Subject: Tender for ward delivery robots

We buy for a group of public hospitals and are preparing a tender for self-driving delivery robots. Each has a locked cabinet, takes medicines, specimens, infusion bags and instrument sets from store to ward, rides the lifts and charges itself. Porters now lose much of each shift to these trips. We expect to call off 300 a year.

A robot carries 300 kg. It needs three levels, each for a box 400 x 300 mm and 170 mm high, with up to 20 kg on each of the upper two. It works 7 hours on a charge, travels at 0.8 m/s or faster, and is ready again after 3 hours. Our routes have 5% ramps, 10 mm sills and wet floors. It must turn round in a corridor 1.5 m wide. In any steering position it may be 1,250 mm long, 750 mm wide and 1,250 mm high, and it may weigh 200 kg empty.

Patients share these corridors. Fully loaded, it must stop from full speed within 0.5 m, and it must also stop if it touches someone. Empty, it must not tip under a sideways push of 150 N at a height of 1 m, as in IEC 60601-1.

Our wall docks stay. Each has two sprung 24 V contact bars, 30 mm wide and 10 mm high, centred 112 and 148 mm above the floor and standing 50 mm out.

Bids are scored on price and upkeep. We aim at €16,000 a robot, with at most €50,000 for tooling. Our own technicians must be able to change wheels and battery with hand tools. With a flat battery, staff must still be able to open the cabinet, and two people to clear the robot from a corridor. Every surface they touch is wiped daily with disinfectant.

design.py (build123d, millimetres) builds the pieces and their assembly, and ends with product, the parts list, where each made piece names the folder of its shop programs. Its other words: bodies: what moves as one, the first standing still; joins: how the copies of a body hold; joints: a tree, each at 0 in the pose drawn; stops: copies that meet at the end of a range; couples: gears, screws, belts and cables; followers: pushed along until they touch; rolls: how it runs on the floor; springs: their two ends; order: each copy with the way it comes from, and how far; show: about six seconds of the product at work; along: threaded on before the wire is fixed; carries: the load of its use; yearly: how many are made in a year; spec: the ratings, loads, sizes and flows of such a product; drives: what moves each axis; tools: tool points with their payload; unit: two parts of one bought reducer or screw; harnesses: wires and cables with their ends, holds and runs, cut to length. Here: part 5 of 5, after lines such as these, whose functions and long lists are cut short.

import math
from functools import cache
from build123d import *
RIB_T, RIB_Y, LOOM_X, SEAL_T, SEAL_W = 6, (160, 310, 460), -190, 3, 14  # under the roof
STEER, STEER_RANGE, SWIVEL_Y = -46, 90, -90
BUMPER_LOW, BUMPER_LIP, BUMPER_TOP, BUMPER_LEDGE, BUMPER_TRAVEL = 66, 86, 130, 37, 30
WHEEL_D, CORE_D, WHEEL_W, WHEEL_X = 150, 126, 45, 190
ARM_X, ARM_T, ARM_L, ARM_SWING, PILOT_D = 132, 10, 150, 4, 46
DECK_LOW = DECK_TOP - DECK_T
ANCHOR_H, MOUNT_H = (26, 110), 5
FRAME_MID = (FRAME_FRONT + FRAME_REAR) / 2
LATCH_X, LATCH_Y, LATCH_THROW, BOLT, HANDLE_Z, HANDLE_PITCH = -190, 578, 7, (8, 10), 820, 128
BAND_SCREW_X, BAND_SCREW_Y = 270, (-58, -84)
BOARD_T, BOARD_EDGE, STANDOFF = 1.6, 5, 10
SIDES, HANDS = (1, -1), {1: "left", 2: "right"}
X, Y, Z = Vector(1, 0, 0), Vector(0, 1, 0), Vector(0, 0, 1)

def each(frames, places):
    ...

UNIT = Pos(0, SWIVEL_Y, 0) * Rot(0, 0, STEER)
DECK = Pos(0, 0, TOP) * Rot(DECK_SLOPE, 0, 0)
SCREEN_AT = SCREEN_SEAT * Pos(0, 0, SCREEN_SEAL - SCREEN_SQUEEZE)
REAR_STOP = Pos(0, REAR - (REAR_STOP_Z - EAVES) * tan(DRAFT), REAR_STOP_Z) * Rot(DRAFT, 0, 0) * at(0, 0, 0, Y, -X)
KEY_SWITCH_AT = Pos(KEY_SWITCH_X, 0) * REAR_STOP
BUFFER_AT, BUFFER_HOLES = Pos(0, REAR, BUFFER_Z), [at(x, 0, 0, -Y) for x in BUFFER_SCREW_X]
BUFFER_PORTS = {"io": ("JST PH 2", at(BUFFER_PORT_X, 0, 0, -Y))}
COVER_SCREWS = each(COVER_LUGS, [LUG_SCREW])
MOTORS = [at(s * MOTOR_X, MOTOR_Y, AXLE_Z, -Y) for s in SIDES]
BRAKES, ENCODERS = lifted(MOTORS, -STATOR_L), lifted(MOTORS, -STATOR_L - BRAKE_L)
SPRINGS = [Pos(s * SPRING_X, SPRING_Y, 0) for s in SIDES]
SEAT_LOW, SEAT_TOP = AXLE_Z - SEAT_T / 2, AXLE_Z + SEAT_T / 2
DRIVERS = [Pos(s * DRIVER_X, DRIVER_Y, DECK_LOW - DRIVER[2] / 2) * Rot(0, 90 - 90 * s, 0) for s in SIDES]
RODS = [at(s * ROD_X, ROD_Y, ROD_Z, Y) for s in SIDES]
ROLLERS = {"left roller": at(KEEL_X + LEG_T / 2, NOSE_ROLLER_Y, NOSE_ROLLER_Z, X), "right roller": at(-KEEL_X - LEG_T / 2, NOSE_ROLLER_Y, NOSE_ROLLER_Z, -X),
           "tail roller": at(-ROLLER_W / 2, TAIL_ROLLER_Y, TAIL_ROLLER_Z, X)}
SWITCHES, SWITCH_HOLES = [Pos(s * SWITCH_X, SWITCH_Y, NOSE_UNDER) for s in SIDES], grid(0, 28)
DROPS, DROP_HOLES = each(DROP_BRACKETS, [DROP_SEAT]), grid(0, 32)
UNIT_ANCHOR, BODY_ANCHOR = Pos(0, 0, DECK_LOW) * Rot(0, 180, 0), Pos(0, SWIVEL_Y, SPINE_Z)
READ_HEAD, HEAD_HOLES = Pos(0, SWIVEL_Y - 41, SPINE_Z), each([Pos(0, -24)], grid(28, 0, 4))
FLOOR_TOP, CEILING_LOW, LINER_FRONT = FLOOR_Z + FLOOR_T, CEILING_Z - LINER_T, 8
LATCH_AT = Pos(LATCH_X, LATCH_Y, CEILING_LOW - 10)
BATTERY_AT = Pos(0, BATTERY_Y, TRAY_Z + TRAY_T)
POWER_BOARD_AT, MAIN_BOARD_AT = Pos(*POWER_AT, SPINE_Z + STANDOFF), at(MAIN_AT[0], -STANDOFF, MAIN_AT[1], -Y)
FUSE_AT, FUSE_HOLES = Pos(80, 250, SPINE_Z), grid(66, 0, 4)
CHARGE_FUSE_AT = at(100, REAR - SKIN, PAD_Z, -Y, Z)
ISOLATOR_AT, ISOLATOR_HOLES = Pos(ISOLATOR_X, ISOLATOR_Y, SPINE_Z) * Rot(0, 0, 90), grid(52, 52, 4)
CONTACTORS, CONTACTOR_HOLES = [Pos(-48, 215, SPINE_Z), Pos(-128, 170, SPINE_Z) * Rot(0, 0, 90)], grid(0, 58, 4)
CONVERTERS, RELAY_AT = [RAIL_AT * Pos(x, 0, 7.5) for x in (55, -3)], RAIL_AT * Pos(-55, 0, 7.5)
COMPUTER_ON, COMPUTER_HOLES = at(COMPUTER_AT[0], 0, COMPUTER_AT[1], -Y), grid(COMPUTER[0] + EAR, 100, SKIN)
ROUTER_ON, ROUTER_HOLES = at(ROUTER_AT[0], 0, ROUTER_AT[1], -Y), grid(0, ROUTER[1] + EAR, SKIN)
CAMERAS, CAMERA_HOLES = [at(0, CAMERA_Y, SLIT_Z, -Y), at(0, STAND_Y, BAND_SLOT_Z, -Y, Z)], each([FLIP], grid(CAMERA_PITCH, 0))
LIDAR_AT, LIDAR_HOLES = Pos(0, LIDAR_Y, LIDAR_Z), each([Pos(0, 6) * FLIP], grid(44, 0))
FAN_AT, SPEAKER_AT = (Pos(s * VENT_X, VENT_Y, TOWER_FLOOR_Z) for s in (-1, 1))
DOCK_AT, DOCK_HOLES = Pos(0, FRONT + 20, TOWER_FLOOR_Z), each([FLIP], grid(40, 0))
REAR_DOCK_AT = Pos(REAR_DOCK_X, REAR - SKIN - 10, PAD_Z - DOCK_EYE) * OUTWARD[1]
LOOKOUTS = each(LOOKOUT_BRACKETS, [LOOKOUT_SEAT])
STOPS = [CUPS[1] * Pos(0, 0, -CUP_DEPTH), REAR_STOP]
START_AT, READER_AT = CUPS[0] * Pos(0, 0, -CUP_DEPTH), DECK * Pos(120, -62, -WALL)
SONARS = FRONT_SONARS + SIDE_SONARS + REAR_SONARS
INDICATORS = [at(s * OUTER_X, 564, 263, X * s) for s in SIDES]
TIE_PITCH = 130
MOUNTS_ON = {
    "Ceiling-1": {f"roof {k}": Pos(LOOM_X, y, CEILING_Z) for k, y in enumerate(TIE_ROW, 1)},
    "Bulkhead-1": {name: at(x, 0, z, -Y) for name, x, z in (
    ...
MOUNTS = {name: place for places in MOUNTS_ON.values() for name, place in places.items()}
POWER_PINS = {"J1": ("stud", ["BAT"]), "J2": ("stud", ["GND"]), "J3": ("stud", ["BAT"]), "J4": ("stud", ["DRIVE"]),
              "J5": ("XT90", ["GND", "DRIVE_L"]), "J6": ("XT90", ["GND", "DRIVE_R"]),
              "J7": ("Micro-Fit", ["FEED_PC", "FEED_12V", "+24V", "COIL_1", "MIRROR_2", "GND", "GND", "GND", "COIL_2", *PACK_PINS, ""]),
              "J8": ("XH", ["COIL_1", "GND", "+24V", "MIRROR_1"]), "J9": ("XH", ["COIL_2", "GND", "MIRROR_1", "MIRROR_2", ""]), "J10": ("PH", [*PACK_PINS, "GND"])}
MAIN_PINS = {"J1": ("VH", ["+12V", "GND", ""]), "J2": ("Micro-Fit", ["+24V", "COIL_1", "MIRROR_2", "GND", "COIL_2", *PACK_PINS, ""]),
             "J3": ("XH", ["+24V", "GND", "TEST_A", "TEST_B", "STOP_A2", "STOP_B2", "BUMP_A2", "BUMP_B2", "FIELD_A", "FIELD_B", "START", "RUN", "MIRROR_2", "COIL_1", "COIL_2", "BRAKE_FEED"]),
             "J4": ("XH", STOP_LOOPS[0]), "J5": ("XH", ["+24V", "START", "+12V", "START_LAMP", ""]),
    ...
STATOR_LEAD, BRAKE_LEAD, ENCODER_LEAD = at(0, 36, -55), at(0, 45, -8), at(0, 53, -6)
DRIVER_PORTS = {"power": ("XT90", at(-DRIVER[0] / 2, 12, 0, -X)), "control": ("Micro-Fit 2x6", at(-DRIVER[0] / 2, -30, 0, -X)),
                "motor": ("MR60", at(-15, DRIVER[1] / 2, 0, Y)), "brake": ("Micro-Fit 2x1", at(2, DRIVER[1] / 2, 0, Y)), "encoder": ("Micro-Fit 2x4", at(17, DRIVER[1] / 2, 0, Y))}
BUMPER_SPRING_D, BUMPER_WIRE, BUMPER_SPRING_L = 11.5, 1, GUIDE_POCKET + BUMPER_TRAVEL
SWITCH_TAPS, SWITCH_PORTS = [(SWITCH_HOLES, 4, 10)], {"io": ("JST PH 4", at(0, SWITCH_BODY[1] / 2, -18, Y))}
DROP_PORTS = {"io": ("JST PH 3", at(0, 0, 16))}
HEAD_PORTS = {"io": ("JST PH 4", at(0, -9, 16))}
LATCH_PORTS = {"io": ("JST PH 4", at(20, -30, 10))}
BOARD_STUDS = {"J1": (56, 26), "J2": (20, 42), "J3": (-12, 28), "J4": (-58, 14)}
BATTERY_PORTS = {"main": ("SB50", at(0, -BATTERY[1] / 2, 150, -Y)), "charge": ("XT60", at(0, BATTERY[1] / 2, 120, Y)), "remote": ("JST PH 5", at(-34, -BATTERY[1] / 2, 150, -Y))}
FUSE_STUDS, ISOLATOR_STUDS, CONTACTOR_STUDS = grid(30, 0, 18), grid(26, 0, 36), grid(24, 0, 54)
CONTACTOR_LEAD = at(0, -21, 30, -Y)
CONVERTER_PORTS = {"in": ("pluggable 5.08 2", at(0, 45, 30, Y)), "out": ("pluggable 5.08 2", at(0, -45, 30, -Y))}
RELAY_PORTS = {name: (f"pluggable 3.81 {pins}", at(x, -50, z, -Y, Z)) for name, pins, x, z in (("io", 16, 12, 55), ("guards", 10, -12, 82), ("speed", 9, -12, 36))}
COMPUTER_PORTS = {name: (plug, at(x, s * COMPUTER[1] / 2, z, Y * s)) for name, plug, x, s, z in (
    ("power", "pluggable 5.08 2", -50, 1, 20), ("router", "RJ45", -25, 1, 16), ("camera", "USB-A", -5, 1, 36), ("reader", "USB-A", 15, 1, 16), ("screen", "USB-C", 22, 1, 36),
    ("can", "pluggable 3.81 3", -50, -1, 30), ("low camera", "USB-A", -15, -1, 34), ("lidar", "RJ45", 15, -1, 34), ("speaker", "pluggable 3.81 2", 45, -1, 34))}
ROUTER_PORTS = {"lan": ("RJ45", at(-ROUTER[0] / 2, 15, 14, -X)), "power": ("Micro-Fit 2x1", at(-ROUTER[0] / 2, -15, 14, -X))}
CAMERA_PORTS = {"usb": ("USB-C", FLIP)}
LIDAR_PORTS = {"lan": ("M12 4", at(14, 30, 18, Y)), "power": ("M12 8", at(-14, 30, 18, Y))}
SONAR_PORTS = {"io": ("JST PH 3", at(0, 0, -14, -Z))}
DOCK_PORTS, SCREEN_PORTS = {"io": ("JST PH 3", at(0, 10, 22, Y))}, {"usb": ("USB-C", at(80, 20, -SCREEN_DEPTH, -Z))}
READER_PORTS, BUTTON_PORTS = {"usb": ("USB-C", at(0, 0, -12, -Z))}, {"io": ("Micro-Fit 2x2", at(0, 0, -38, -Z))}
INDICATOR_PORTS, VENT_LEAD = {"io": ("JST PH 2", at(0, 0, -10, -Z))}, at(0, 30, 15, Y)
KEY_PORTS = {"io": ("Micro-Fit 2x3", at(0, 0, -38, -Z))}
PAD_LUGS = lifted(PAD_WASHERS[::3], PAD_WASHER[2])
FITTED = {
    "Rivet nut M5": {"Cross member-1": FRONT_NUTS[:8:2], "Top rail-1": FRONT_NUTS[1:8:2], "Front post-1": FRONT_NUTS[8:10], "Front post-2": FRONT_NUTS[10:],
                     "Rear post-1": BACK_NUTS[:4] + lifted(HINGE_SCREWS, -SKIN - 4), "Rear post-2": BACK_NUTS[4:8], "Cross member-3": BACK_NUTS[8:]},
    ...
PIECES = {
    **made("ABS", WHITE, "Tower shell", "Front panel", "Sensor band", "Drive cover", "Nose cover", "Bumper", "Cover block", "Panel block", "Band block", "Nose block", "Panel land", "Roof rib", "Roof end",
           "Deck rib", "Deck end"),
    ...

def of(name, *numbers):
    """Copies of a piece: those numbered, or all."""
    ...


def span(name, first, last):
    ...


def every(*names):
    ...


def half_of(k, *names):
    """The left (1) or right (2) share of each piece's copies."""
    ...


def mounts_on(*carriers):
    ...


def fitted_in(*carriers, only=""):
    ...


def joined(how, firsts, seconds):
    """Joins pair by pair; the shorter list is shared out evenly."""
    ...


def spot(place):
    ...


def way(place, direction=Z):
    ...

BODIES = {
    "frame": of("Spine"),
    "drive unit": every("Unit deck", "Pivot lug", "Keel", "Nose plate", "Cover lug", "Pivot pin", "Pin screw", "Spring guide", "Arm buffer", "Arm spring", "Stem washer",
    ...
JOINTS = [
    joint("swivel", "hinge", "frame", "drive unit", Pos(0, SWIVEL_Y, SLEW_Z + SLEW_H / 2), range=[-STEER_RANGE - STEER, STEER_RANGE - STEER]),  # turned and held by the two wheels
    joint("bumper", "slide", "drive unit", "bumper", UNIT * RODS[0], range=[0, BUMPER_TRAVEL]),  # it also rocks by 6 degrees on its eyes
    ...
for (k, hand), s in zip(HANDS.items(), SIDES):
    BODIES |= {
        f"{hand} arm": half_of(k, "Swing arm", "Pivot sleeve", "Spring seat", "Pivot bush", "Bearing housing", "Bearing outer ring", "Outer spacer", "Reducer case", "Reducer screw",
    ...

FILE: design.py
JOINS = [
    # MIG welds
    *joined("weld", of("Spine"), of("Swivel plate")), *joined("weld", of("Spine") + of("Cross member", 3, 3), 2 * of("Caster pad")), *joined("weld", 2 * of("Spine"), of("Cross member", 1, 2)),
    *joined("weld", of("Cross member", 2, 3), of("Battery tray")), *joined("weld", of("Ballast bar"), of("Battery tray")), *joined("weld", every("Front post", "Rear post"), of("Cross member", 1, 3)),
    *joined("weld", every("Front post", "Rear post"), of("Top rail")), *joined("weld", 2 * of("Front post") + 2 * of("Rear post"), 2 * of("Side rail")),
    *joined("weld", 2 * of("Liner post"), of("Side rail", 1, 2, 1, 2, 3, 4, 3, 4)), *joined("weld", 2 * of("Floor bearer"), of("Cross member", 1, 1, 2, 2, 2, 2, 3, 3)),
    *joined("weld", every("Pivot lug", "Keel", "Cover lug", "Tail leg"), of("Unit deck")), *joined("weld", every("Keel", "Nose leg"), of("Nose plate")),
    *joined("weld", every("Pivot sleeve", "Spring seat"), 2 * of("Swing arm")),
    # Capacitor-discharge stud welds, which leave the outer face unmarked
    *joined("weld", of("Side panel"), span("Weld stud", 1, 14)), *joined("weld", span("Weld stud", 15, 20), every("Left corner trim", "Right corner trim")),
    *joined("press", of("Pivot bush"), of("Pivot sleeve")), *joined("press", of("Bearing inner ring"), of("Axle")),
    *joined("press", span("Standoff", 1, 6), of("Power tray")), *joined("press", span("Standoff", 7, 12), of("Bulkhead")),
    *[[copy, carrier, "press"] for name, table in FITTED.items() for carrier in table for copy in fitted_in(carrier, only=name)],  # rivet nuts are upset behind the wall
    *joined("press", of("Insert"), every("Cover block", "Panel block") + of("Band block", 1, 1, 2, 2) + of("Nose block")),  # knurled, and melted in
    *joined("press", of("Grommet"), of("Tower floor")),  # sprung in by their grooves
    *joined("overmould", of("Tyre"), of("Wheel core")),
    *joined("snap", every("Computer converter", "Sensor converter", "Safety relay"), of("DIN rail")),
    # Methacrylate on blocks, ribs and cups, acrylic foam tape on panes, sensors and tie mounts, contact adhesive on rubber
    *joined("glue", span("Cover block", 1, 4) + every("Stop cup", "Start cup", "Card reader", "Panel land", "Deck rib", "Deck end", "Screen gasket"), of("Tower shell")),
    *joined("glue", span("Cover block", 5, 8) + every("Roof rib", "Roof end"), of("Roof")), *joined("glue", of("Roof seal"), of("Roof end")), *joined("glue", of("Nose block"), of("Nose cover")),
    *joined("glue", every("Panel block", "Slit window", "Dock window", "Light ring"), of("Front panel")), *joined("glue", of("Ring centre"), of("Light ring")),
    *joined("glue", every("Band block", "Band window") + span("Sonar", 1, 4), of("Sensor band")), *joined("glue", of("Sonar", 5, 6) + of("Dock sensor", 2), of("Apron")),
    *joined("glue", of("Indicator lens"), of("Rear post")), *joined("glue", of("Indicator lens"), of("Side rail", 1, 2)), *joined("glue", of("Indicator lamp"), of("Indicator lens")),
    *joined("glue", of("Arm buffer"), every("Spring guide", "Stem washer")), *[[mount, carrier, "glue"] for carrier in MOUNTS_ON for mount in mounts_on(carrier)],
    # Elastic polyurethane
    *joined("glue", every("Bumper carrier", "Door gasket"), every("Bumper", "Jamb")),
    # Epoxy; the skin's flanges spring to the door's
    *joined("glue", every("Door skin", "Hinge bar"), of("Door")),
]


# ---- Order of assembly
def put(names, direction=None, travel=40, frame=Pos(), **more):
    step = {"put": names if isinstance(names, list) else [names] if names[0] == "@" else of(names), **more}
    return step | {"from": way(frame, direction), "travel": travel} if direction else step


def group(name, *steps):
    return {"group": name, "steps": list(steps)}


def wheel_module(k):
    """One swing arm with its wheel, reducer and motor, built on the bench."""
    out, hand = X * SIDES[k - 1], HANDS[k]
    part = lambda names, direction=None, travel=60: put(half_of(k, *names.split(", ")), direction, travel, UNIT)
    bearing = lambda n: put(of("Bearing inner ring", n) + of("Bearing outer ring", n), out, 90, UNIT)
    return group(
        f"{hand} module",
        part("Swing arm"), part("Pivot sleeve", out), part("Spring seat", out),
        put(of("Pivot bush", 2 * k - 1), -out, 30, UNIT), put(of("Pivot bush", 2 * k), out, 30, UNIT),
        group(f"{hand} spindle", part("Axle"), bearing(2 * k - 1), part("Inner spacer", out, 90), part("Outer spacer", out, 90), bearing(2 * k),
              part("Bearing housing", out, 90), part("Reducer key", Y), part("Wheel key", Y)),
        put(f"@{hand} spindle", out, 100, UNIT),
        part("Reducer case, Reducer output, Reducer input", -out, 100), part("Reducer screw", out),
        part("Motor stator, Motor rotor, Motor brake, Brake cam, Motor encoder", Y, 100), part("Motor screw", Y, 140), part("Release handle", out),
        group(f"{hand} tyred wheel", part("Wheel core"), put(of("Tyre", k), in_place="poured")),  # pressed and cured on the core
        put(f"@{hand} tyred wheel", out, 60, UNIT), part("Wheel washer", out), part("Lock washer", out), part("Wheel screw", out))


def drop_sensor(k):
    """A drop sensor is screwed to its bracket on the bench."""
    seat, name = UNIT * DROPS[k - 1], f"{HANDS[k]} drop sensor"
    return [group(name, put(of("Drop bracket", k)), put(of("Drop sensor", k), Z, 30, seat), put(of("Sensor screw", 2 * k - 1, 2 * k), Z, 30, seat)), put(f"@{name}", -Z, 60)]


def lookout(k):
    """A far drop sensor, on its bracket, goes onto the tower's floor."""
    seat, name = LOOKOUTS[k - 1], f"{HANDS[k]} lookout"
    return [group(name, put(of("Lookout bracket", k)), put(of("Drop sensor", k + 2), Z, 30, seat), put(of("Sensor screw", 2 * k + 5, 2 * k + 6), Z, 30, seat)), put(f"@{name}", Z)]


def studded(copy, first, last, out):
    """A sheet cover takes its studs, and is nutted to the frame from inside: three on the posts, the rest on the rails."""
    nuts = ((span("Flange nut", first, first + 2), Y), (span("Flange nut", first + 3, last) if last > first + 2 else [], Z))
    return [group(copy.lower(), put([copy]), put(span("Weld stud", first, last), -out)), put(f"@{copy.lower()}", out, 60),
            *[put(names, path=[list(out * -62), list(away * 900)]) for names, away in nuts if names]]


def clinched(copy, side, *how, **more):
    """A sheet takes its clinch nuts on the press, and then goes in."""
    return [group(copy.lower(), put([copy]), put(fitted_in(copy, only="Clinch"), side, 15)), put(f"@{copy.lower()}", *how, **more)]


def lining(k):
    inward = X * -SIDES[k - 1]
    return [put(of("Liner side", k), path=[list(inward * 50), [0, 700, 0]]),
            *[step for rail in half_of(k, "Shelf rail") for step in clinched(rail, -Z, path=[list(inward * 50), [0, 700, 0]])],
            put(span("Wall screw", 4 * k - 3, 4 * k) + span("Wall screw", 4 * k + 5, 4 * k + 8), path=[list(inward * 60), [0, 700, 0]])]


ORDER = [
    # The frame is welded, then coated
    put("Swivel plate"), put("Spine", Z), put("Caster pad", Z), put("Cross member", Z), put("Floor bearer", Z), put("Battery tray", -Z, 200), put("Ballast bar", Z, 180),
    put("Front post", -Y), put(of("Side rail", 1, 2), Y), put("Liner post", Z), put(of("Side rail", 3, 4), Z), put("Rear post", Y), put("Top rail", Z),
    put(fitted_in("Cross member-1", "Top rail-1", *of("Front post"), only="M5"), -Y), put(fitted_in("Cross member-3", *of("Rear post"), only="M5"), Y),
    put(fitted_in(*of("Cross member"), only="M4"), Z), put(fitted_in(*of("Top rail"), only="M4"), -Z),
    put(fitted_in(*of("Liner post", 1, 3)), -X), put(fitted_in(*of("Liner post", 2, 4)), X), put(fitted_in("Battery tray-1"), -Y),
    put(every("Swivel outer ring", "Swivel inner ring"), -Z), put("Swivel screw", -Z), put(of("Stop peg", 1, 2), -Z), put(of("Peg screw", 1, 2), Z),
    *[put([mount], X * s) for mount, s in zip(mounts_on("Battery tray-1"), SIDES)], put(every("Rear fork", "Rear wheel"), -Z, 150), put("Rear caster screw", -Z),
    *[put(mounts_on(f"Spine-{k}", f"Caster pad-{k}")[1:], path=[[0, 0, 3], [120 * s, 0, 0]]) for k, s in zip(HANDS, SIDES)],
    # Power
    group("power tray", put("Power tray"), put(span("Standoff", 1, 6) + fitted_in("Power tray-1"), -Z), put("Power board", Z), put(span("Board screw", 1, 6), Z),
          put(every("Main fuse", "Isolator", "Contactor"), Z), put("Switchgear screw", Z)),
    put("@power tray", -Z, 120), put("Tray screw", -Z),
    group("battery", put("Battery"), *clinched("Battery strap-1", Z, Z, 200)), put("@battery", path=[[0, 0, 2], [0, 400, 0]]), put("Strap screw", -Z),
    group("drive unit",
          put("Unit deck"), put("Pivot lug", -Z), put("Keel", -Z), put("Nose plate", -Z), put(every("Cover lug", "Nose leg", "Tail leg"), -Z),
          put("Spring guide", -Z), put("Deck screw", Z), put("Servo driver", -Z, 120), put("Driver screw", Z),
          put(of("Stop peg", 3), Z), put(of("Peg screw", 3), -Z), put("Lower anchor", -Z), put(of("Anchor screw", 1, 2), -Z),
          *drop_sensor(1), *drop_sensor(2), put("Drop bracket screw", -Z), put("Bumper guide", -Z), put("Guide screw", -Z, 60),
          put(every("Bumper switch", "Switch plunger"), -Z), put("Switch screw", Z), put(mounts_on("Nose plate-1"), -Z),
          *[put(of(name, k), Z, 45, UNIT * place) for k, place in enumerate(ROLLERS.values(), 1) for name in ("Anti-tip roller", "Roller pin")],
          group("bumper", put("Bumper"), put("Bumper carrier", Y, 60, UNIT), put("Rod eye", -Z), put("Eye pin", -Z)),
          put("Bumper spring", -Y, 60, UNIT), put("@bumper", -Y, 150, UNIT), put("Bumper rod", Y, 105, UNIT),
          put(of("Arm buffer", 1, 2), -Z), put("Arm spring", -Z, 120),
          *[step for k, hand in HANDS.items() for step in (wheel_module(k), put(f"@{hand} module", -Z, 150), put(of("Pivot pin", k), X * SIDES[k - 1], 120, UNIT))],
          put("Pin screw", -Z), put(of("Arm buffer", 3, 4), -Z), put("Stem washer", -Z), put("Stem screw", -Z),
          put("Drive cover", Z, 150), *[put(half_of(k, "Cover screw"), Z, 30, UNIT * COVER_SCREWS[2 * k - 1]) for k in HANDS],
          put("Swivel hub", Z)),
    put("@drive unit", -Z, 240), put("Hub screw", -Z, 60), put("Code ring", Z), put("Code ring screw", X, 30, UNIT), put("Read head", Z), put(of("Sensor screw", 5, 6), Z),
    # Tower
    group("bulkhead", put("Bulkhead"), put(span("Standoff", 7, 12) + fitted_in("Bulkhead-1"), Y), put("Interface board", -Y), put(span("Board screw", 7, 12), -Y),
          put("DIN rail", -Y), put(of("Bracket screw", 1, 2), -Y), put(every("Computer converter", "Sensor converter", "Safety relay"), -Y),
          put(every("Computer", "Router"), -Y), put("Computer screw", -Y),
          group("upper camera", put("Camera shelf"), put(fitted_in("Camera shelf-1"), -Y), put(of("Depth camera", 1), -Y), put(of("Camera screw", 1, 2), Y)),
          put("@upper camera", -Y), put("Camera shelf screw", Y), put(mounts_on("Bulkhead-1"), -Y), put(mounts_on("Camera shelf-1"), X)),
    put("@bulkhead", -Y, 320), put("Bulkhead screw", -Y), put("Upper anchor", Z), put(of("Anchor screw", 3, 4), Z, 140),
    group("lidar", put("Lidar stand"), put(every("Lidar", "Lidar hood"), Z), put("Lidar screw", -Z), put(of("Depth camera", 2), -Y), put(of("Camera screw", 3, 4), Y)),
    put([mounts_on(spine)[0] for spine in of("Spine")], Z), put("@lidar", Z), put("Stand screw", Z, 200),
    group("tower floor", put("Tower floor"), put(fitted_in("Tower floor-1"), Z), put("Recess wall", -Z), put("Recess screw", -Z), put(of("Grommet") + mounts_on("Tower floor-1"), Z),
          put(every("Fan", "Speaker") + of("Dock sensor", 1), Z), *lookout(1), *lookout(2), put("Vent screw", -Z)),
    put("@tower floor", path=[[0, 0, 30], [0, -320, 0]]), put(span("Bracket screw", 3, 5), -Y),
    group("nose", put("Nose cover"), put("Nose block", -Z), put(of("Insert", 17, 18), -Z)), put("@nose", path=[way(UNIT, Y * -42), [0, 0, 7], way(UNIT, Y * -180)]), put("Nose screw", -Z),
    *studded("Side panel-1", 1, 7, X), *studded("Side panel-2", 8, 14, -X), put("Ceiling", Y, 650), put(mounts_on("Ceiling-1"), Z),
    group("shell", put("Tower shell"), put("Panel land", Y, 300), put("Deck rib", Y, 120), put("Deck end", Y), put(span("Cover block", 1, 4), Y), put(span("Insert", 1, 4), Y),
          put("Screen gasket", Z, 40, DECK), put(every("Stop cup", "Start cup", "Touchscreen"), Z, 40, DECK),
          put(every("Screen clamp", "Card reader"), -Z, 40, DECK), put("Clamp screw", -Z, 40, DECK),
          put(every("Start switch", "Start cap") + of("Stop switch", 1) + of("Stop mushroom", 1), Z, 70, DECK), put(of("Button nut", 1, 2), -Z, 50, DECK)),
    put("@shell", path=[[0, -8, 12], [0, 0, 900]]), put("Shell screw", Y),
    group("front", put("Front panel"), put(every("Panel block", "Slit window", "Dock window", "Light ring"), Y), put("Ring centre", Y), put(span("Insert", 9, 12), Y),
          put("Light spacer", Y), put("Light board", Y), put("Light screw", Y), put("Pillar stud", Y), put("Pillar", Y)),
    put("@front", -Y, 320), put("Pillar screw", Y),
    group("band", put("Sensor band"), put(every("Band block", "Band window") + of("Sonar", 1, 2), Y, 60), put(span("Insert", 13, 16), -Z), put(of("Sonar", 3), -X), put(of("Sonar", 4), X)),
    put("@band", -Y, 350), put(of("Band screw", 3, 4), -Z, 40),
    *[put(of("Band screw", k), path=[[0, 0, -20], [0, -195 - y, 0], [0, 0, -200]]) for k, y in enumerate(BAND_SCREW_Y, 1)],  # straight from below once the unit points ahead
    # Cabinet
    *clinched("Cargo floor-1", -Z, path=[[0, 0, 10], [0, 650, 0]]),
    group("roof", put("Roof"), put(span("Cover block", 5, 8), -Z), put(span("Insert", 5, 8), -Z), put("Roof rib", -Z, 90), put("Roof end", -Y), put("Roof seal", -Y),
          put(of("Stop switch", 2) + of("Stop mushroom", 2) + of("Key switch"), Z, 50, REAR_STOP), put(of("Button nut", 3, 4), -Z, 50, REAR_STOP)),
    put("@roof", path=[[0, 3, 0], [0, 0, 100]]), put("Roof screw", -Z),
    put("Liner front", Y, 650), put(fitted_in("Liner front-1"), Y), put("Floor screw", Z), put("Ceiling screw", -Z), put(every("Latch case", "Latch bolt"), -Z), put("Latch screw", -Z),
    put("Jamb", Y), put("Jamb screw", Y), put("Door gasket", Y), put("Hinge post", Y), put("Hinge screw", Y),
    *[step for k, hand in HANDS.items() for step in (group(f"{hand} indicator", put(of("Indicator lens", k)), put(of("Indicator lamp", k), X * -SIDES[k - 1])),
                                                      put(f"@{hand} indicator", X * SIDES[k - 1]))],
    group("apron", put("Apron"), put(of("Sonar", 5, 6) + of("Dock sensor", 2), -Y), put("Rear buffer", Y), put("Buffer screw", -Y), put("Pad insulator", Y), put("Insulator screw", -Y),
          put("Charging pad", Y), put("Pad screw", Y), put("Pad sleeve", -Y), put("Pad washer", -Y), put("Conical washer", -Y), put("Pad nut", -Y),
          put("Charge fuse", -Y), put("Fuse screw", Y), put("Fuse nut", -Y)),
    put("@apron", Y, 60), put("Apron screw", Y),
    *studded("Left corner trim-1", 15, 17, X), *studded("Right corner trim-1", 18, 20, -X), *lining(1), *lining(2),
    put("Hatch gasket", path=[[0, 0, 30], [0, 700, 0]]), put("Floor hatch", path=[[0, 0, 30], [0, 700, 0]]), put("Hatch screw", Z),
    put("Shelf", path=[[0, 0, 30], [0, 700, 0]]), put("Shelf screw", Z),
    group("door", put("Door"), put("Hinge bar", -Y), put("Handle", Y), put("Handle screw", -Y),
          put(every("Key barrel", "Key plug"), Y, 80), put("Key nut", -Y, 80), *clinched("Door skin-1", Y, -Y, 80), put("Lock plate", -Y, 60), put("Lock screw", -Y),
          put("Striker", -Y), put("Striker screw", -Y), put(fitted_in("Door skin-1", only="plug"), -Y)),
    put("@door", Y, 100, aside={"Latch bolt-1": [LATCH_THROW, 0, 0]}), put("Hinge leaf", Z, 60), put("Leaf screw", Y),
]


# ---- Wiring
def end(copy, by, place, **more):
    return {"on": copy, "by": by, "at": spot(place), "out": way(place), "row": way(place, X), **more}


def port(copy, frame, ports, name="io", **more):
    plug, place = ports[name]
    return end(copy, plug, frame * place, **more)


def lug(copy, stud, size, out):
    return {"on": copy, "by": f"ring M{size}", "at": spot(stud), "out": list(out.normalized()), "row": way(stud)}


def main(ref, **more):
    return {"board": "Interface board-1", "ref": ref, **more}


def power(ref, **more):
    return {"board": "Power board-1", "ref": ref, **more}


def board_stud(ref, out):
    return power(ref, by="ring M5", at=spot(POWER_BOARD_AT * Pos(*BOARD_STUDS[ref], BOARD_T + 3)), out=list(out), row=list(Z))


def computer(name, **more):
    return port("Computer-1", COMPUTER_ON, COMPUTER_PORTS, name, **more)


def ties(d, *names, **more):
    """Cable ties round a bundle of diameter d, each on its mount."""
    return {name: {"tie": f"Tie mount-{list(MOUNTS).index(name) + 1}", "at": spot(MOUNTS[name] * Pos(0, 0, MOUNT_H + d / 2)), "along": way(MOUNTS[name], Y), **more} for name in names}


def unit_point(x, y, z):
    return spot(UNIT * Pos(x, y, z))


def colour(net, k):
    return "black" if net == "GND" else "red" if net[0] == "+" or net[:4] in ("FEED", "DRIV") else ("white", "blue", "yellow", "brown")[k % 4]


def wires(nets, to, size="AWG26", amps=0.1, first=1, count=None, start="a"):
    """Wires from the pins first onward of one plug to the pins 1 onward of another."""
    return [[net, f"{start}.{first + k}", f"{to}.{k + 1}", f"{size} {colour(net, k)}", amps] for k, net in enumerate(nets[first - 1:][:count]) if net]


def covered(cover, *runs):
    return [{"via": run, "cover": cover} if cover else run for run in runs]


def lead(name, after, a, b, via, holds={}, cover=None, **content):
    """A harness without branches."""
    return {"name": name, "after": after, "ends": {"a": a, "b": b}, "holds": holds, "runs": covered(cover, ["a", *via, "b"]), **content}


def from_main(name, step, ref, b, via, holds={}, size="AWG26", amps=0.1, cover="sleeve", **more):
    return lead(name, step, main(ref, **more), b, via, holds, cover, wires=wires(MAIN_PINS[ref][1], "b", size, amps))


def link(name, net, a, b, *via, after="Switchgear screw-1"):
    return lead(name, after, a, b, via, ties(6.5, *(v for v in via if isinstance(v, str))), wires=[[net, "a.1", "b.1", "10 mm2 silicone red", BATTERY_AMPS]])


def patch(name, after, kind, a, b, *via):
    return lead(name, after, a, b, via, cables=[{"kind": kind, "d": 4, "from": "a", "to": "b"}])


def side_loom(k, hand):
    """Three sonars, the far drop sensor and the indicator of one side; on the left the safety edge too, on the right the rear dock sensor."""
    s, ref = SIDES[k - 1], f"J{7 + k}"
    nets, (up, fork, *row, tail) = MAIN_PINS[ref][1], (f"{hand} {name}" for name in ("riser", "fork", 1, 2, 3, "tail"))
    sonars = ("front", "side", "rear")
    ends = {"a": main(ref), "lamp": port(f"Indicator lamp-{k}", INDICATORS[k - 1], INDICATOR_PORTS, keyed="labelled sleeve"),
            "drop": port(f"Drop sensor-{k + 2}", LOOKOUTS[k - 1], DROP_PORTS, keyed="labelled sleeve"),
            **{name: port(f"Sonar-{k + 2 * n}", SONARS[k + 2 * n - 1], SONAR_PORTS, keyed="labelled sleeve") for n, name in enumerate(sonars)}}
    runs = [["a", 128 + 25 * s, up, 300, [s * 164, -32, 408], [s * 180, -25, 290], fork], [up, 165 + 5 * s, [s * 170, -70, 445], f"{hand} lookout", 85, "drop"],
            [fork, 245, [s * 165, -160, 270], [s * 135, -205, 225], "front"], [fork, 205, [s * 215, -150, 275], [s * 245, -165, 220], "side"],
            [fork, 265, [s * 213, -95, 262], [s * 223, -40, 238], [s * 217, 15, 230], *[v for tie in row[:-1] for v in (tie, TIE_PITCH + 3)], row[-1], 122, [s * 208, 390, 260], tail],
            [tail, 170, [s * 158, 520, 255], f"{hand} heel", 126, [s * 160, 580, 138], "rear"], [tail, 185, [s * 235, 545, 267], "lamp"]]
    cores = [w for n, name in enumerate(sonars) for w in wires(nets, name, first=3 * n + 1, count=3)] + wires(nets, "lamp", first=10, count=2) + wires(nets, "drop", first=12, count=3)
    if "EDGE_A" in nets:
        ends["edge"] = port("Rear buffer-1", BUFFER_AT, BUFFER_PORTS, keyed="labelled sleeve")
        runs += [[f"{hand} heel", 132, "edge"]]
        cores += wires(nets, "edge", first=15)
    if "REAR_DOCK" in nets:
        ends["dock"] = port("Dock sensor-2", REAR_DOCK_AT, DOCK_PORTS, keyed="labelled sleeve")
        runs += [[tail, 280, [-145, 520, 266], [-118, 565, 215], [-104, 585, 140], "dock"]]
        cores += wires(nets, "dock", first=15)
    return {"name": f"{hand.title()} sensors", "after": "@tower floor", "ends": ends, "holds": ties(5, up, fork) | ties(4, *row, tail) | ties(3, f"{hand} heel", f"{hand} lookout"), "runs": covered("braid", *runs), "wires": cores}


def swivel_loom():
    """Everything for the drive unit: loose silicone wires that twist along the swivel's axis, between the two anchors."""
    ends, holds, runs, cores = {"a": main("J7"), "b": main("J19")}, ties(9, "unit") | ties(12, "drives"), [], []
    for name, copy, frame in (("upper", "Upper anchor-1", BODY_ANCHOR * Pos(0, 0, ANCHOR_H[1])), ("lower", "Lower anchor-1", UNIT * Pos(0, 0, DECK_LOW - ANCHOR_H[0]))):
        holds[name] = {"tie": copy, "at": spot(frame * Pos(-10, 0)), "along": list(Z)}
    for (k, hand), s in zip(HANDS.items(), SIDES):
        feed, supply, control, nose, wing, switch, drop = (f"{hand} {what}" for what in ("feed", "supply", "control", "nose", "wing", "switch", "drop"))
        driver = (f"Servo driver-{k}", UNIT * DRIVERS[k - 1], DRIVER_PORTS)
        ends |= {feed: power(f"J{4 + k}", **SIDED), supply: port(*driver, "power", **SIDED), control: port(*driver, "control", **SIDED),
                 switch: port(f"Bumper switch-{k}", UNIT * SWITCHES[k - 1], SWITCH_PORTS, **SIDED), drop: port(f"Drop sensor-{k}", UNIT * DROPS[k - 1], DROP_PORTS, **SIDED)}
        holds |= ties(4, nose) | ties(3, wing)
        runs += [[feed, 120, [8 * s - 35, -6, 232], "drives"], ["lower", 155, unit_point(s * 8 - 6, 24, 88), unit_point(s * 16, 47, 122), supply], ["lower", 120, unit_point(s * 20 - 4, -4, 102), unit_point(s * 36, 2, 135), control],
                 ["lower", 135, unit_point(s * 6 - 4, -25, 96), unit_point(s * 10, -62, 106), nose], [nose, 52, switch], [nose, 104, wing, 60, drop]]
        cores += wires(POWER_PINS[f"J{4 + k}"][1], supply, "4 mm2 silicone", DRIVE_AMPS, start=feed)
        cores += wires(MAIN_PINS["J7"][1], control, "AWG26 silicone", 0.4, 12 * k - 11, 12)
        cores += [w for name, first, count in ((switch, 1, 4), (drop, 5, 3)) for w in wires(MAIN_PINS["J19"][1], name, "AWG26 silicone", 0.05, 7 * (k - 1) + first, count, "b")]
    runs += covered("braid", ["a", 100, "unit", 245, [-60, -42, 408], [-25, -82, 375], "upper"], ["b", 105, "unit"]) + [["drives", 160, [-24, -50, 368], "upper"], ["upper", 192, "lower"]]
    return {"name": "Swivel loom", "after": "@tower floor", "ends": ends, "holds": holds, "runs": runs, "wires": cores}


def motor_leads(k, hand):
    parts = (("motor", "stator", MOTORS, STATOR_LEAD, ["U", "V", "W"], "2.5 mm2 silicone", DRIVE_AMPS, 80), ("brake", "brake", BRAKES, BRAKE_LEAD, ["+BRAKE", "BRAKE"], "AWG24 silicone", 0.3, 105),
             ("encoder", "encoder", ENCODERS, ENCODER_LEAD, ["+ENC", "ENC", "A", "nA", "B", "nB", "Z", "nZ"], "AWG28 silicone", 0.1, 135))
    return [lead(f"{hand.title()} {name}", "Stem screw-1", port(f"Servo driver-{k}", UNIT * DRIVERS[k - 1], DRIVER_PORTS, name), end(f"Motor {piece}-{k}", "lead", UNIT * frames[k - 1] * place),
                 [length], cover="twisted" if name == "encoder" else None, wires=wires([f"{net}_{k}" for net in nets], "b", size, amps)) for name, piece, frames, place, nets, size, amps, length in parts]


BATTERY_AMPS, DRIVE_AMPS = 44, 20
SIDED = {"keyed": "a red sleeve on the left, a green one on the right"}
FUSE_LUGS, ISOLATOR_LUGS, CONTACTOR_LUGS = each([FUSE_AT], FUSE_STUDS), each([ISOLATOR_AT], ISOLATOR_STUDS), each(CONTACTORS, CONTACTOR_STUDS)
CHARGE_LUGS = each([CHARGE_FUSE_AT], FUSE_STUDS)
PC_CONVERTER, SENSOR_CONVERTER = ((f"{name} converter-1", place, CONVERTER_PORTS) for name, place in zip(("Computer", "Sensor"), CONVERTERS))

# Rails
#   BAT     battery 24 V, 44 A: 50 A fuse, isolator, power board. Charged at 15 A through a 23 A fuse from the rear pads, which its BMS switches on only in the dock.
#           The key switch (Roof loom, Trunk, Pack remote) turns the BMS on. Turned off, its second contact has the computer shut down, and the BMS opens 30 s later.
#           The BMS counts the charge in and out, and reports it and its warnings on CAN (Pack remote, Trunk); the robot docks at 20% and charges to 95%, which leaves room for braking.
#   RESERVE battery 24 V, limited to 1 A, live while BAT is off or has cut out at 5%. With the key at Push, it opens both brakes through both poles of the drivers' release input.
#   DRIVE   BAT through contactors 1 and 2 in series, then 25 A to each driver (40 A peak): Swivel loom.
#   FEED    BAT through 5 A fuses to the two converters: Trunk. They give 24 V 2.5 A to the computer and 12 V 2.5 A to the interface board.
#   +24V    BAT through 2 A: safety relay, lidar, drop sensors and the drivers' logic. The relay's safe outputs feed both contactor coils and, as BRAKE_FEED, both brakes.
#   +5V     0.5 A and +3V3 0.1 A, made on the interface board. USB 5 V from the computer feeds cameras, screen and card reader.
# Loads and inputs
#   Motors, brakes, encoders: their side's servo driver, by their own leads. A driver can open its brake only while BRAKE_FEED is live.
#   A driver refuses to run while its release input is live or its brake's hand release is open; the hand releases serve when the pack is out.
#   The drivers are on CAN, and pass their encoders' tracks on to the safety relay: Swivel loom, Speed loom. All CAN and SPEED wires are twisted pairs, listed singly
#   Safety relay: it takes no request from the interface board or the computer, and only reports to them on CAN.
#     Any input drops RUN, and the drivers brake on the motors at 2 m/s2. BRAKE_FEED and both contactors drop at standstill, or at once if a wheel lags the ramp by 0.05 s or breaks a speed limit.
#     Stop buttons (Deck stop, Roof loom): latched until Start is pressed.
#     Bumper switches and near drop sensors (Swivel loom), far drop sensors and the rear safety edge (Left, Right sensors), the lidar's field (Lidar supply): it restarts 2 s after they clear.
#     While one stays tripped, it gives RUN once for 2 s, and only for travel away from that end at 0.1 m/s or less.
#     The field is 0.5 m long. Only while both wheels measure 0.15 m/s or less does it raise SHORT_FIELD, lower LONG_FIELD and pass over the far drop sensors, for lifts and doorways;
#     if the two are alike, the lidar opens its outputs. It allows 0.1 m/s in reverse, and 0.5 m/s while the wheels differ by over a tenth, as in a bend.
#     Both contactors' mirror contacts (Coil 1, Coil 2, Trunk) must be closed before each restart. COIL_1 precharges the drivers, and COIL_2 follows 0.5 s later.
#   Sonars, indicators and rear dock sensor (Left, Right sensors), latch (Roof loom), read head, front dock sensor, light ring, fan: interface board.
#   The front dock sensor finds the dock's beacon, and the rear one steers the pads onto its bars.
#   Router: 12 V from the interface board. Lidar and router: Ethernet to the computer. Speaker: computer.
HARNESSES = [
    {"name": "Battery", "after": "Strap screw-1",
     "ends": {"pack": port("Battery-1", BATTERY_AT, BATTERY_PORTS, "main"), "fuse": lug("Main fuse-1", FUSE_LUGS[0], 5, -Y), "minus": board_stud("J2", Y)},
     "runs": [["pack", 130, [38, 208, 234], "fuse"], ["pack", 110, "minus"]],
     "wires": [["PACK", "pack.2", "fuse.1", "10 mm2 silicone red", BATTERY_AMPS], ["GND", "pack.1", "minus.1", "10 mm2 silicone black", BATTERY_AMPS]]},
    link("Fuse link", "FUSED", lug("Main fuse-1", FUSE_LUGS[1], 5, X), lug("Isolator-1", ISOLATOR_LUGS[1], 6, -X), 87, "isolator in", 57, after="Tray screw-1"),
    link("Isolator link", "BAT", lug("Isolator-1", ISOLATOR_LUGS[0], 6, -X), board_stud("J1", X), 57, "isolator out", 165, after="Tray screw-1"),
    link("Contactor feed", "BAT", board_stud("J3", Y), lug("Contactor-1", CONTACTOR_LUGS[1], 5, X - Y), 86),
    link("Contactor link", "BETWEEN", lug("Contactor-1", CONTACTOR_LUGS[0], 5, -X), lug("Contactor-2", CONTACTOR_LUGS[3], 5, X + Y), 59),
    link("Contactor return", "DRIVE", lug("Contactor-2", CONTACTOR_LUGS[2], 5, X - Y), board_stud("J4", -X), 86),
    *[lead(f"Coil {k}", "Switchgear screw-1", power(f"J{7 + k}"), end(f"Contactor-{k}", "lead", CONTACTORS[k - 1] * CONTACTOR_LEAD), [75], wires=wires(POWER_PINS[f"J{7 + k}"][1], "b", "AWG22")) for k in (1, 2)],

    lead("Pack remote", "Strap screw-1", power("J10"), port("Battery-1", BATTERY_AT, BATTERY_PORTS, "remote"), [175, [-15, 215, 250]], wires=wires(POWER_PINS["J10"][1], "b", "AWG24", 0.6)),
    {"name": "Charging", "after": "Fuse nut-1",
     "ends": {"pack": port("Battery-1", BATTERY_AT, BATTERY_PORTS, "charge", after="@apron"), "minus": lug("Pad screw-1", PAD_LUGS[0], 4, -X), "plus": lug("Charge fuse-1", CHARGE_LUGS[0], 5, -X)},
     "runs": [["pack", 145, [-30, 605, 150], "minus"], ["pack", 155, [35, 608, 150], "plus"]],
     "wires": [["GND", "pack.1", "minus.1", "2.5 mm2 silicone black", 15], ["CHARGE", "pack.2", "plus.1", "2.5 mm2 silicone red", 15]]},
    lead("Pad link", "Fuse nut-1", lug("Pad screw-4", PAD_LUGS[1], 4, X), lug("Charge fuse-1", CHARGE_LUGS[1], 5, -X), [106, [20, 620, 148]], wires=[["PAD", "a.1", "b.1", "2.5 mm2 silicone red", 15]]),
    swivel_loom(),
    *[harness for k, hand in HANDS.items() for harness in (*motor_leads(k, hand), side_loom(k, hand))],
    {"name": "Trunk", "after": "@tower floor",
     "ends": {"a": power("J7"), "main": main("J2"), "pc": port(*PC_CONVERTER, "in", keyed="labelled sleeve"),
              "sensors": port(*SENSOR_CONVERTER, "in", keyed="labelled sleeve")},
     "holds": ties(7, "trunk foot", "trunk", "trunk fork") | ties(4.5, "trunk top", "trunk end"),
     "runs": covered("braid", ["a", 190, [55, 50, 262], [70, 14, 230], "trunk foot", 215, [62, -32, 408], "trunk", 102, "trunk fork", 143, "trunk top", 180, [62, -10, 828], "trunk end"],
                     ["trunk fork", 85, "main"], ["trunk end", 130, [-25, -25, 970], "pc"], ["trunk end", 205, [-55, -20, 990], "sensors"]),
     "wires": [[POWER_PINS["J7"][1][k], f"a.{k + 1}", to, f"AWG20 {colour(POWER_PINS['J7'][1][k], k)}", amps] for k, (to, amps) in enumerate(
         (("pc.1", 2.3), ("sensors.1", 1.1), ("main.1", 1.3), ("main.2", 0.1), ("main.3", 0.01), ("pc.2", 2.3), ("sensors.2", 1.1), ("main.4", 1.3), ("main.5", 0.1), ("main.6", 0.01),
          ("main.7", 0.6), ("main.8", 0.05), ("main.9", 0.05)))]},
    {"name": "Roof loom", "after": "Tie mount-1",
     "ends": {"a": main("J6"), "stop": port("Stop switch-2", REAR_STOP, BUTTON_PORTS), "lock": port("Latch case-1", LATCH_AT, LATCH_PORTS), "key": port("Key switch-1", KEY_SWITCH_AT, KEY_PORTS)},
     "holds": ties(6.5, "roof foot", "roof waist", "roof riser", *MOUNTS_ON["Ceiling-1"]),
     "runs": covered("braid", ["a", 100, "roof foot", 125, "roof waist", 120, "roof riser", 170, [LOOM_X, -10, 1020], [LOOM_X, 35, 1020], *[v for k in (1, 2, 3) for v in (f"roof {k}", TIE_PITCH + 3)], "roof 4"],
                     ["roof 4", 270, [-60, 540, 1020], "stop"], ["roof 4", 140, [-185, 530, 1025], "lock"], ["roof 4", 180, [-125, 545, 1025], "key"]),
     "wires": wires(MAIN_PINS["J6"][1], "stop", "AWG24", count=4) + wires(MAIN_PINS["J6"][1], "lock", "AWG24", 0.5, 5, 4) + wires(MAIN_PINS["J6"][1], "key", "AWG24", 0.6, 9)},
    lead("Computer supply", "Camera shelf screw-1", port(*PC_CONVERTER, "out"), computer("power"), [210, [0, -40, 826], [90, -36, 822]], wires=wires(["+24V_PC", "GND"], "b", "AWG18", 2.2)),
    from_main("Sensor supply", "Camera shelf screw-1", "J1", port(*SENSOR_CONVERTER, "out"), [175], size="AWG18", amps=2),
    from_main("Relay loom", "Camera shelf screw-1", "J3", port("Safety relay-1", RELAY_AT, RELAY_PORTS), [180], size="AWG22", amps=0.9),
    from_main("Guard loom", "Camera shelf screw-1", "J17", port("Safety relay-1", RELAY_AT, RELAY_PORTS, "guards"), [245], size="AWG24"),
    from_main("Speed loom", "Camera shelf screw-1", "J18", port("Safety relay-1", RELAY_AT, RELAY_PORTS, "speed"), [240], size="AWG24", cover="twisted"),
    from_main("Router supply", "Camera shelf screw-1", "J15", port("Router-1", ROUTER_ON, ROUTER_PORTS, "power"), [255, [82, -24, 760], [78, -22, 825], [52, -20, 862]], size="AWG22", amps=0.4),
    from_main("CAN", "Camera shelf screw-1", "J16", computer("can"), [140, [85, -42, 555]], size="AWG24", cover="twisted"),
    from_main("Read head", "@tower floor", "J10", port("Read head-1", READ_HEAD, HEAD_PORTS), [105, "head", 220, [48, -42, 408], "head foot", 205, [40, -110, 255]], ties(3, "head", "head foot")),
    from_main("Lidar supply", "@tower floor", "J14", port("Lidar-1", LIDAR_AT, LIDAR_PORTS, "power"), [105, "lidar", 350, [64, -52, 408], [62, -80, 320], [15, -130, 308]], ties(4, "lidar"), "AWG24", 0.2),
    from_main("Dock sensor", "@tower floor", "J11", port("Dock sensor-1", DOCK_AT, DOCK_PORTS), [230, [-22, -55, 480], "dock", 145], ties(2, "dock")),
    from_main("Fan", "@tower floor", "J13", end("Fan-1", "lead", FAN_AT * VENT_LEAD), [230, [-116, -50, 480], "fan", 65], ties(2, "fan")),
    lead("Speaker", "@tower floor", computer("speaker"), end("Speaker-1", "lead", SPEAKER_AT * VENT_LEAD), [215, [165, -75, 480], "speaker", 63], ties(2, "speaker"), wires=wires(["+SOUND", "SOUND"], "b", "AWG24", 0.6)),
    from_main("Deck stop", "@shell", "J4", port("Stop switch-1", STOPS[0], BUTTON_PORTS), [175, "stop", 285, [-235, -80, 900]], ties(3, "stop"), "AWG24"),
    from_main("Start", "@shell", "J5", port("Start switch-1", START_AT, BUTTON_PORTS), [160, "start", 275], ties(3, "start"), "AWG24"),
    from_main("Light ring", "@shell", "J12", {"board": "Light board-1", "ref": "J1"}, [330, [0, -140, 500]], size="AWG24", amps=0.2),
    patch("Lidar data", "@tower floor", "Cat6", computer("lidar"), port("Lidar-1", LIDAR_AT, LIDAR_PORTS, "lan"), 420, [178, -42, 408], [150, -62, 345], [60, -105, 335]),
    patch("Low camera", "@tower floor", "USB cable", computer("low camera"), port("Depth camera-2", CAMERAS[1], CAMERA_PORTS, "usb"), 500, [166, -52, 408], [130, -85, 300], [40, -170, 262]),
    patch("Upper camera", "Camera shelf screw-1", "USB cable", computer("camera"), port("Depth camera-1", CAMERAS[0], CAMERA_PORTS, "usb"), 300, [120, -110, 850], [20, -175, 830]),
    patch("Router data", "Camera shelf screw-1", "Cat6", computer("router"), port("Router-1", ROUTER_ON, ROUTER_PORTS, "lan"), 250, [125, -45, 840], [70, -75, 875], [25, -48, 900]),
    patch("Screen", "@shell", "USB cable", computer("screen"), port("Touchscreen-1", SCREEN_AT, SCREEN_PORTS, "usb"), 300, [140, -110, 930]),
    patch("Card reader", "@shell", "USB cable", computer("reader"), port("Card reader-1", READER_AT, READER_PORTS, "usb"), 280, [175, -45, 930]),
]
RATIO, TRACK = 25, 2 * WHEEL_X + WHEEL_W
STRAIGHTEN = round(-STEER * TRACK / WHEEL_D)
RUN = 600
RUN_TURN = round(math.degrees(2 * RUN / WHEEL_D))

product = {
    "name": "Hospital logistics delivery robot",
    "yearly": 300,
    "pieces": PIECES,
    "bodies": BODIES,
    "joins": JOINS,
    "joints": JOINTS,
    "stops": [{"joint": "swivel", "at": STEER_RANGE - STEER, "between": ["Stop peg-3", "Stop peg-1"]},
              {"joint": "swivel", "at": -STEER_RANGE - STEER, "between": ["Stop peg-3", "Stop peg-2"]},
              {"joint": "bumper", "at": 0, "between": ["Bumper rod-1", "Bumper guide-1"]},
              {"joint": "bumper", "at": BUMPER_TRAVEL, "between": ["Rod eye-1", "Bumper guide-1"]},
              *[{"joint": f"{hand} arm", "at": s * ARM_SWING, "between": [f"Spring seat-{k}", f"Arm buffer-{k + 1 - s}"]} for k, hand in HANDS.items() for s in SIDES]],
    "couples": [{"follows": f"{hand} rotor", "drive": f"{hand} wheel", "ratio": RATIO * SIDES[k - 1], "between": [f"Reducer input-{k}", f"Reducer output-{k}"], "unit": True} for k, hand in HANDS.items()],
    "followers": [{"joint": f"{hand} plunger", "between": [f"Switch plunger-{k}", "Bumper carrier-1"], "toward": -1} for k, hand in HANDS.items()],
    # The swivel ring holds the unit level, so its two tyres carry the whole nose: 440 N each empty, 970 N laden. Drawn at half load; the nose rides 6 mm higher or lower.
    # Empty, with the unit crosswise, it heels onto its rollers, and tips only under a side push at 1 m of 171 N toward the unit's nose or 240 N toward its tail; IEC 60601-1 asks 150 N.
    # 475 kg take 470 N on a 5% ramp at 0.3 m/s2, a grip of 0.29, and 1440 N from rest with the rear wheels against a 10 mm step, a grip of 0.8.
    "springs": [*[{"copy": f"Arm spring-{k}", "from": [f"{hand} arm", spot(UNIT * SPRINGS[k - 1] * Pos(0, 0, SEAT_TOP))],
                   "to": ["drive unit", spot(UNIT * SPRINGS[k - 1] * Pos(0, 0, DECK_LOW))]} for k, hand in HANDS.items()],
                *[{"copy": f"Bumper spring-{k}", "from": ["bumper", spot(UNIT * RODS[k - 1])], "to": ["drive unit", spot(UNIT * RODS[k - 1] * Pos(0, 0, BUMPER_SPRING_L))]} for k in HANDS]],
    # 1.27 N m x 25 x 0.9 = 28 N m; the drivers' 40 A give 55 N m, 1470 N of pull; 3000 rpm / 25 = 720 deg/s = 0.94 m/s. The swivel has no motor: the wheels turn it.
    # Laden, 2 m/s2 take 36 N m a wheel. With 0.08 s of delay, the motors stop it from full speed in 296 mm; should they fail, the brakes' 1000 N do so in 410 mm.
    # A drop counts after 50 mm of travel, which passes a lift's gap. Laden, the far sensors look 700 ahead of the tyres; the near ones, which turn with them, 285, for a stop of 103 mm from 0.5 m/s.
    "drives": [*[{"joint": f"{hand} wheel", "by": [f"Motor stator-{k}", f"Motor rotor-{k}"], "rated": 28, "peak": 55, "speed": 720, "brake": True} for k, hand in HANDS.items()],
               {"joint": "latch", "by": ["Latch case-1", "Latch bolt-1"], "rated": 70, "peak": 100, "speed": 20}],  # the gasket loads the bolt with 22 N of friction
    "tools": [{"on": "Cargo floor-1", "at": [0, FRAME_MID, FLOOR_TOP], "payload_kg": 300}],
    "carries": [{"on": ["Cargo floor-1", "Floor hatch-1"], "newtons": 2550}, {"on": ["Shelf-1"], "newtons": 200}, {"on": ["Shelf-2"], "newtons": 200}],
    "rolls": {"along": [0, -1, 0], "wheels": [[f"{hand} rear wheel", f"Rear wheel-{k}"] for k, hand in HANDS.items()]},
    "order": ORDER,
    "harnesses": HARNESSES,
    "show": [{"light": True, "seconds": 0.4},
             {"move": {"swivel": -STEER, "left wheel": -STRAIGHTEN, "right wheel": STRAIGHTEN}, "seconds": 1.2},
             {"move": {"roll": RUN, "left wheel": RUN_TURN - STRAIGHTEN, "right wheel": RUN_TURN + STRAIGHTEN}, "seconds": 1.6},
             {"move": {"latch": LATCH_THROW}, "seconds": 0.4},
             {"move": {"door": 100}, "seconds": 1.3},
             {"move": {"door": 0}, "seconds": 1.1},
             {"move": {"latch": 0}, "seconds": 0.4}],
    "spec": {"grams": 173000, "volts": 24, "run_hours": 7},
}
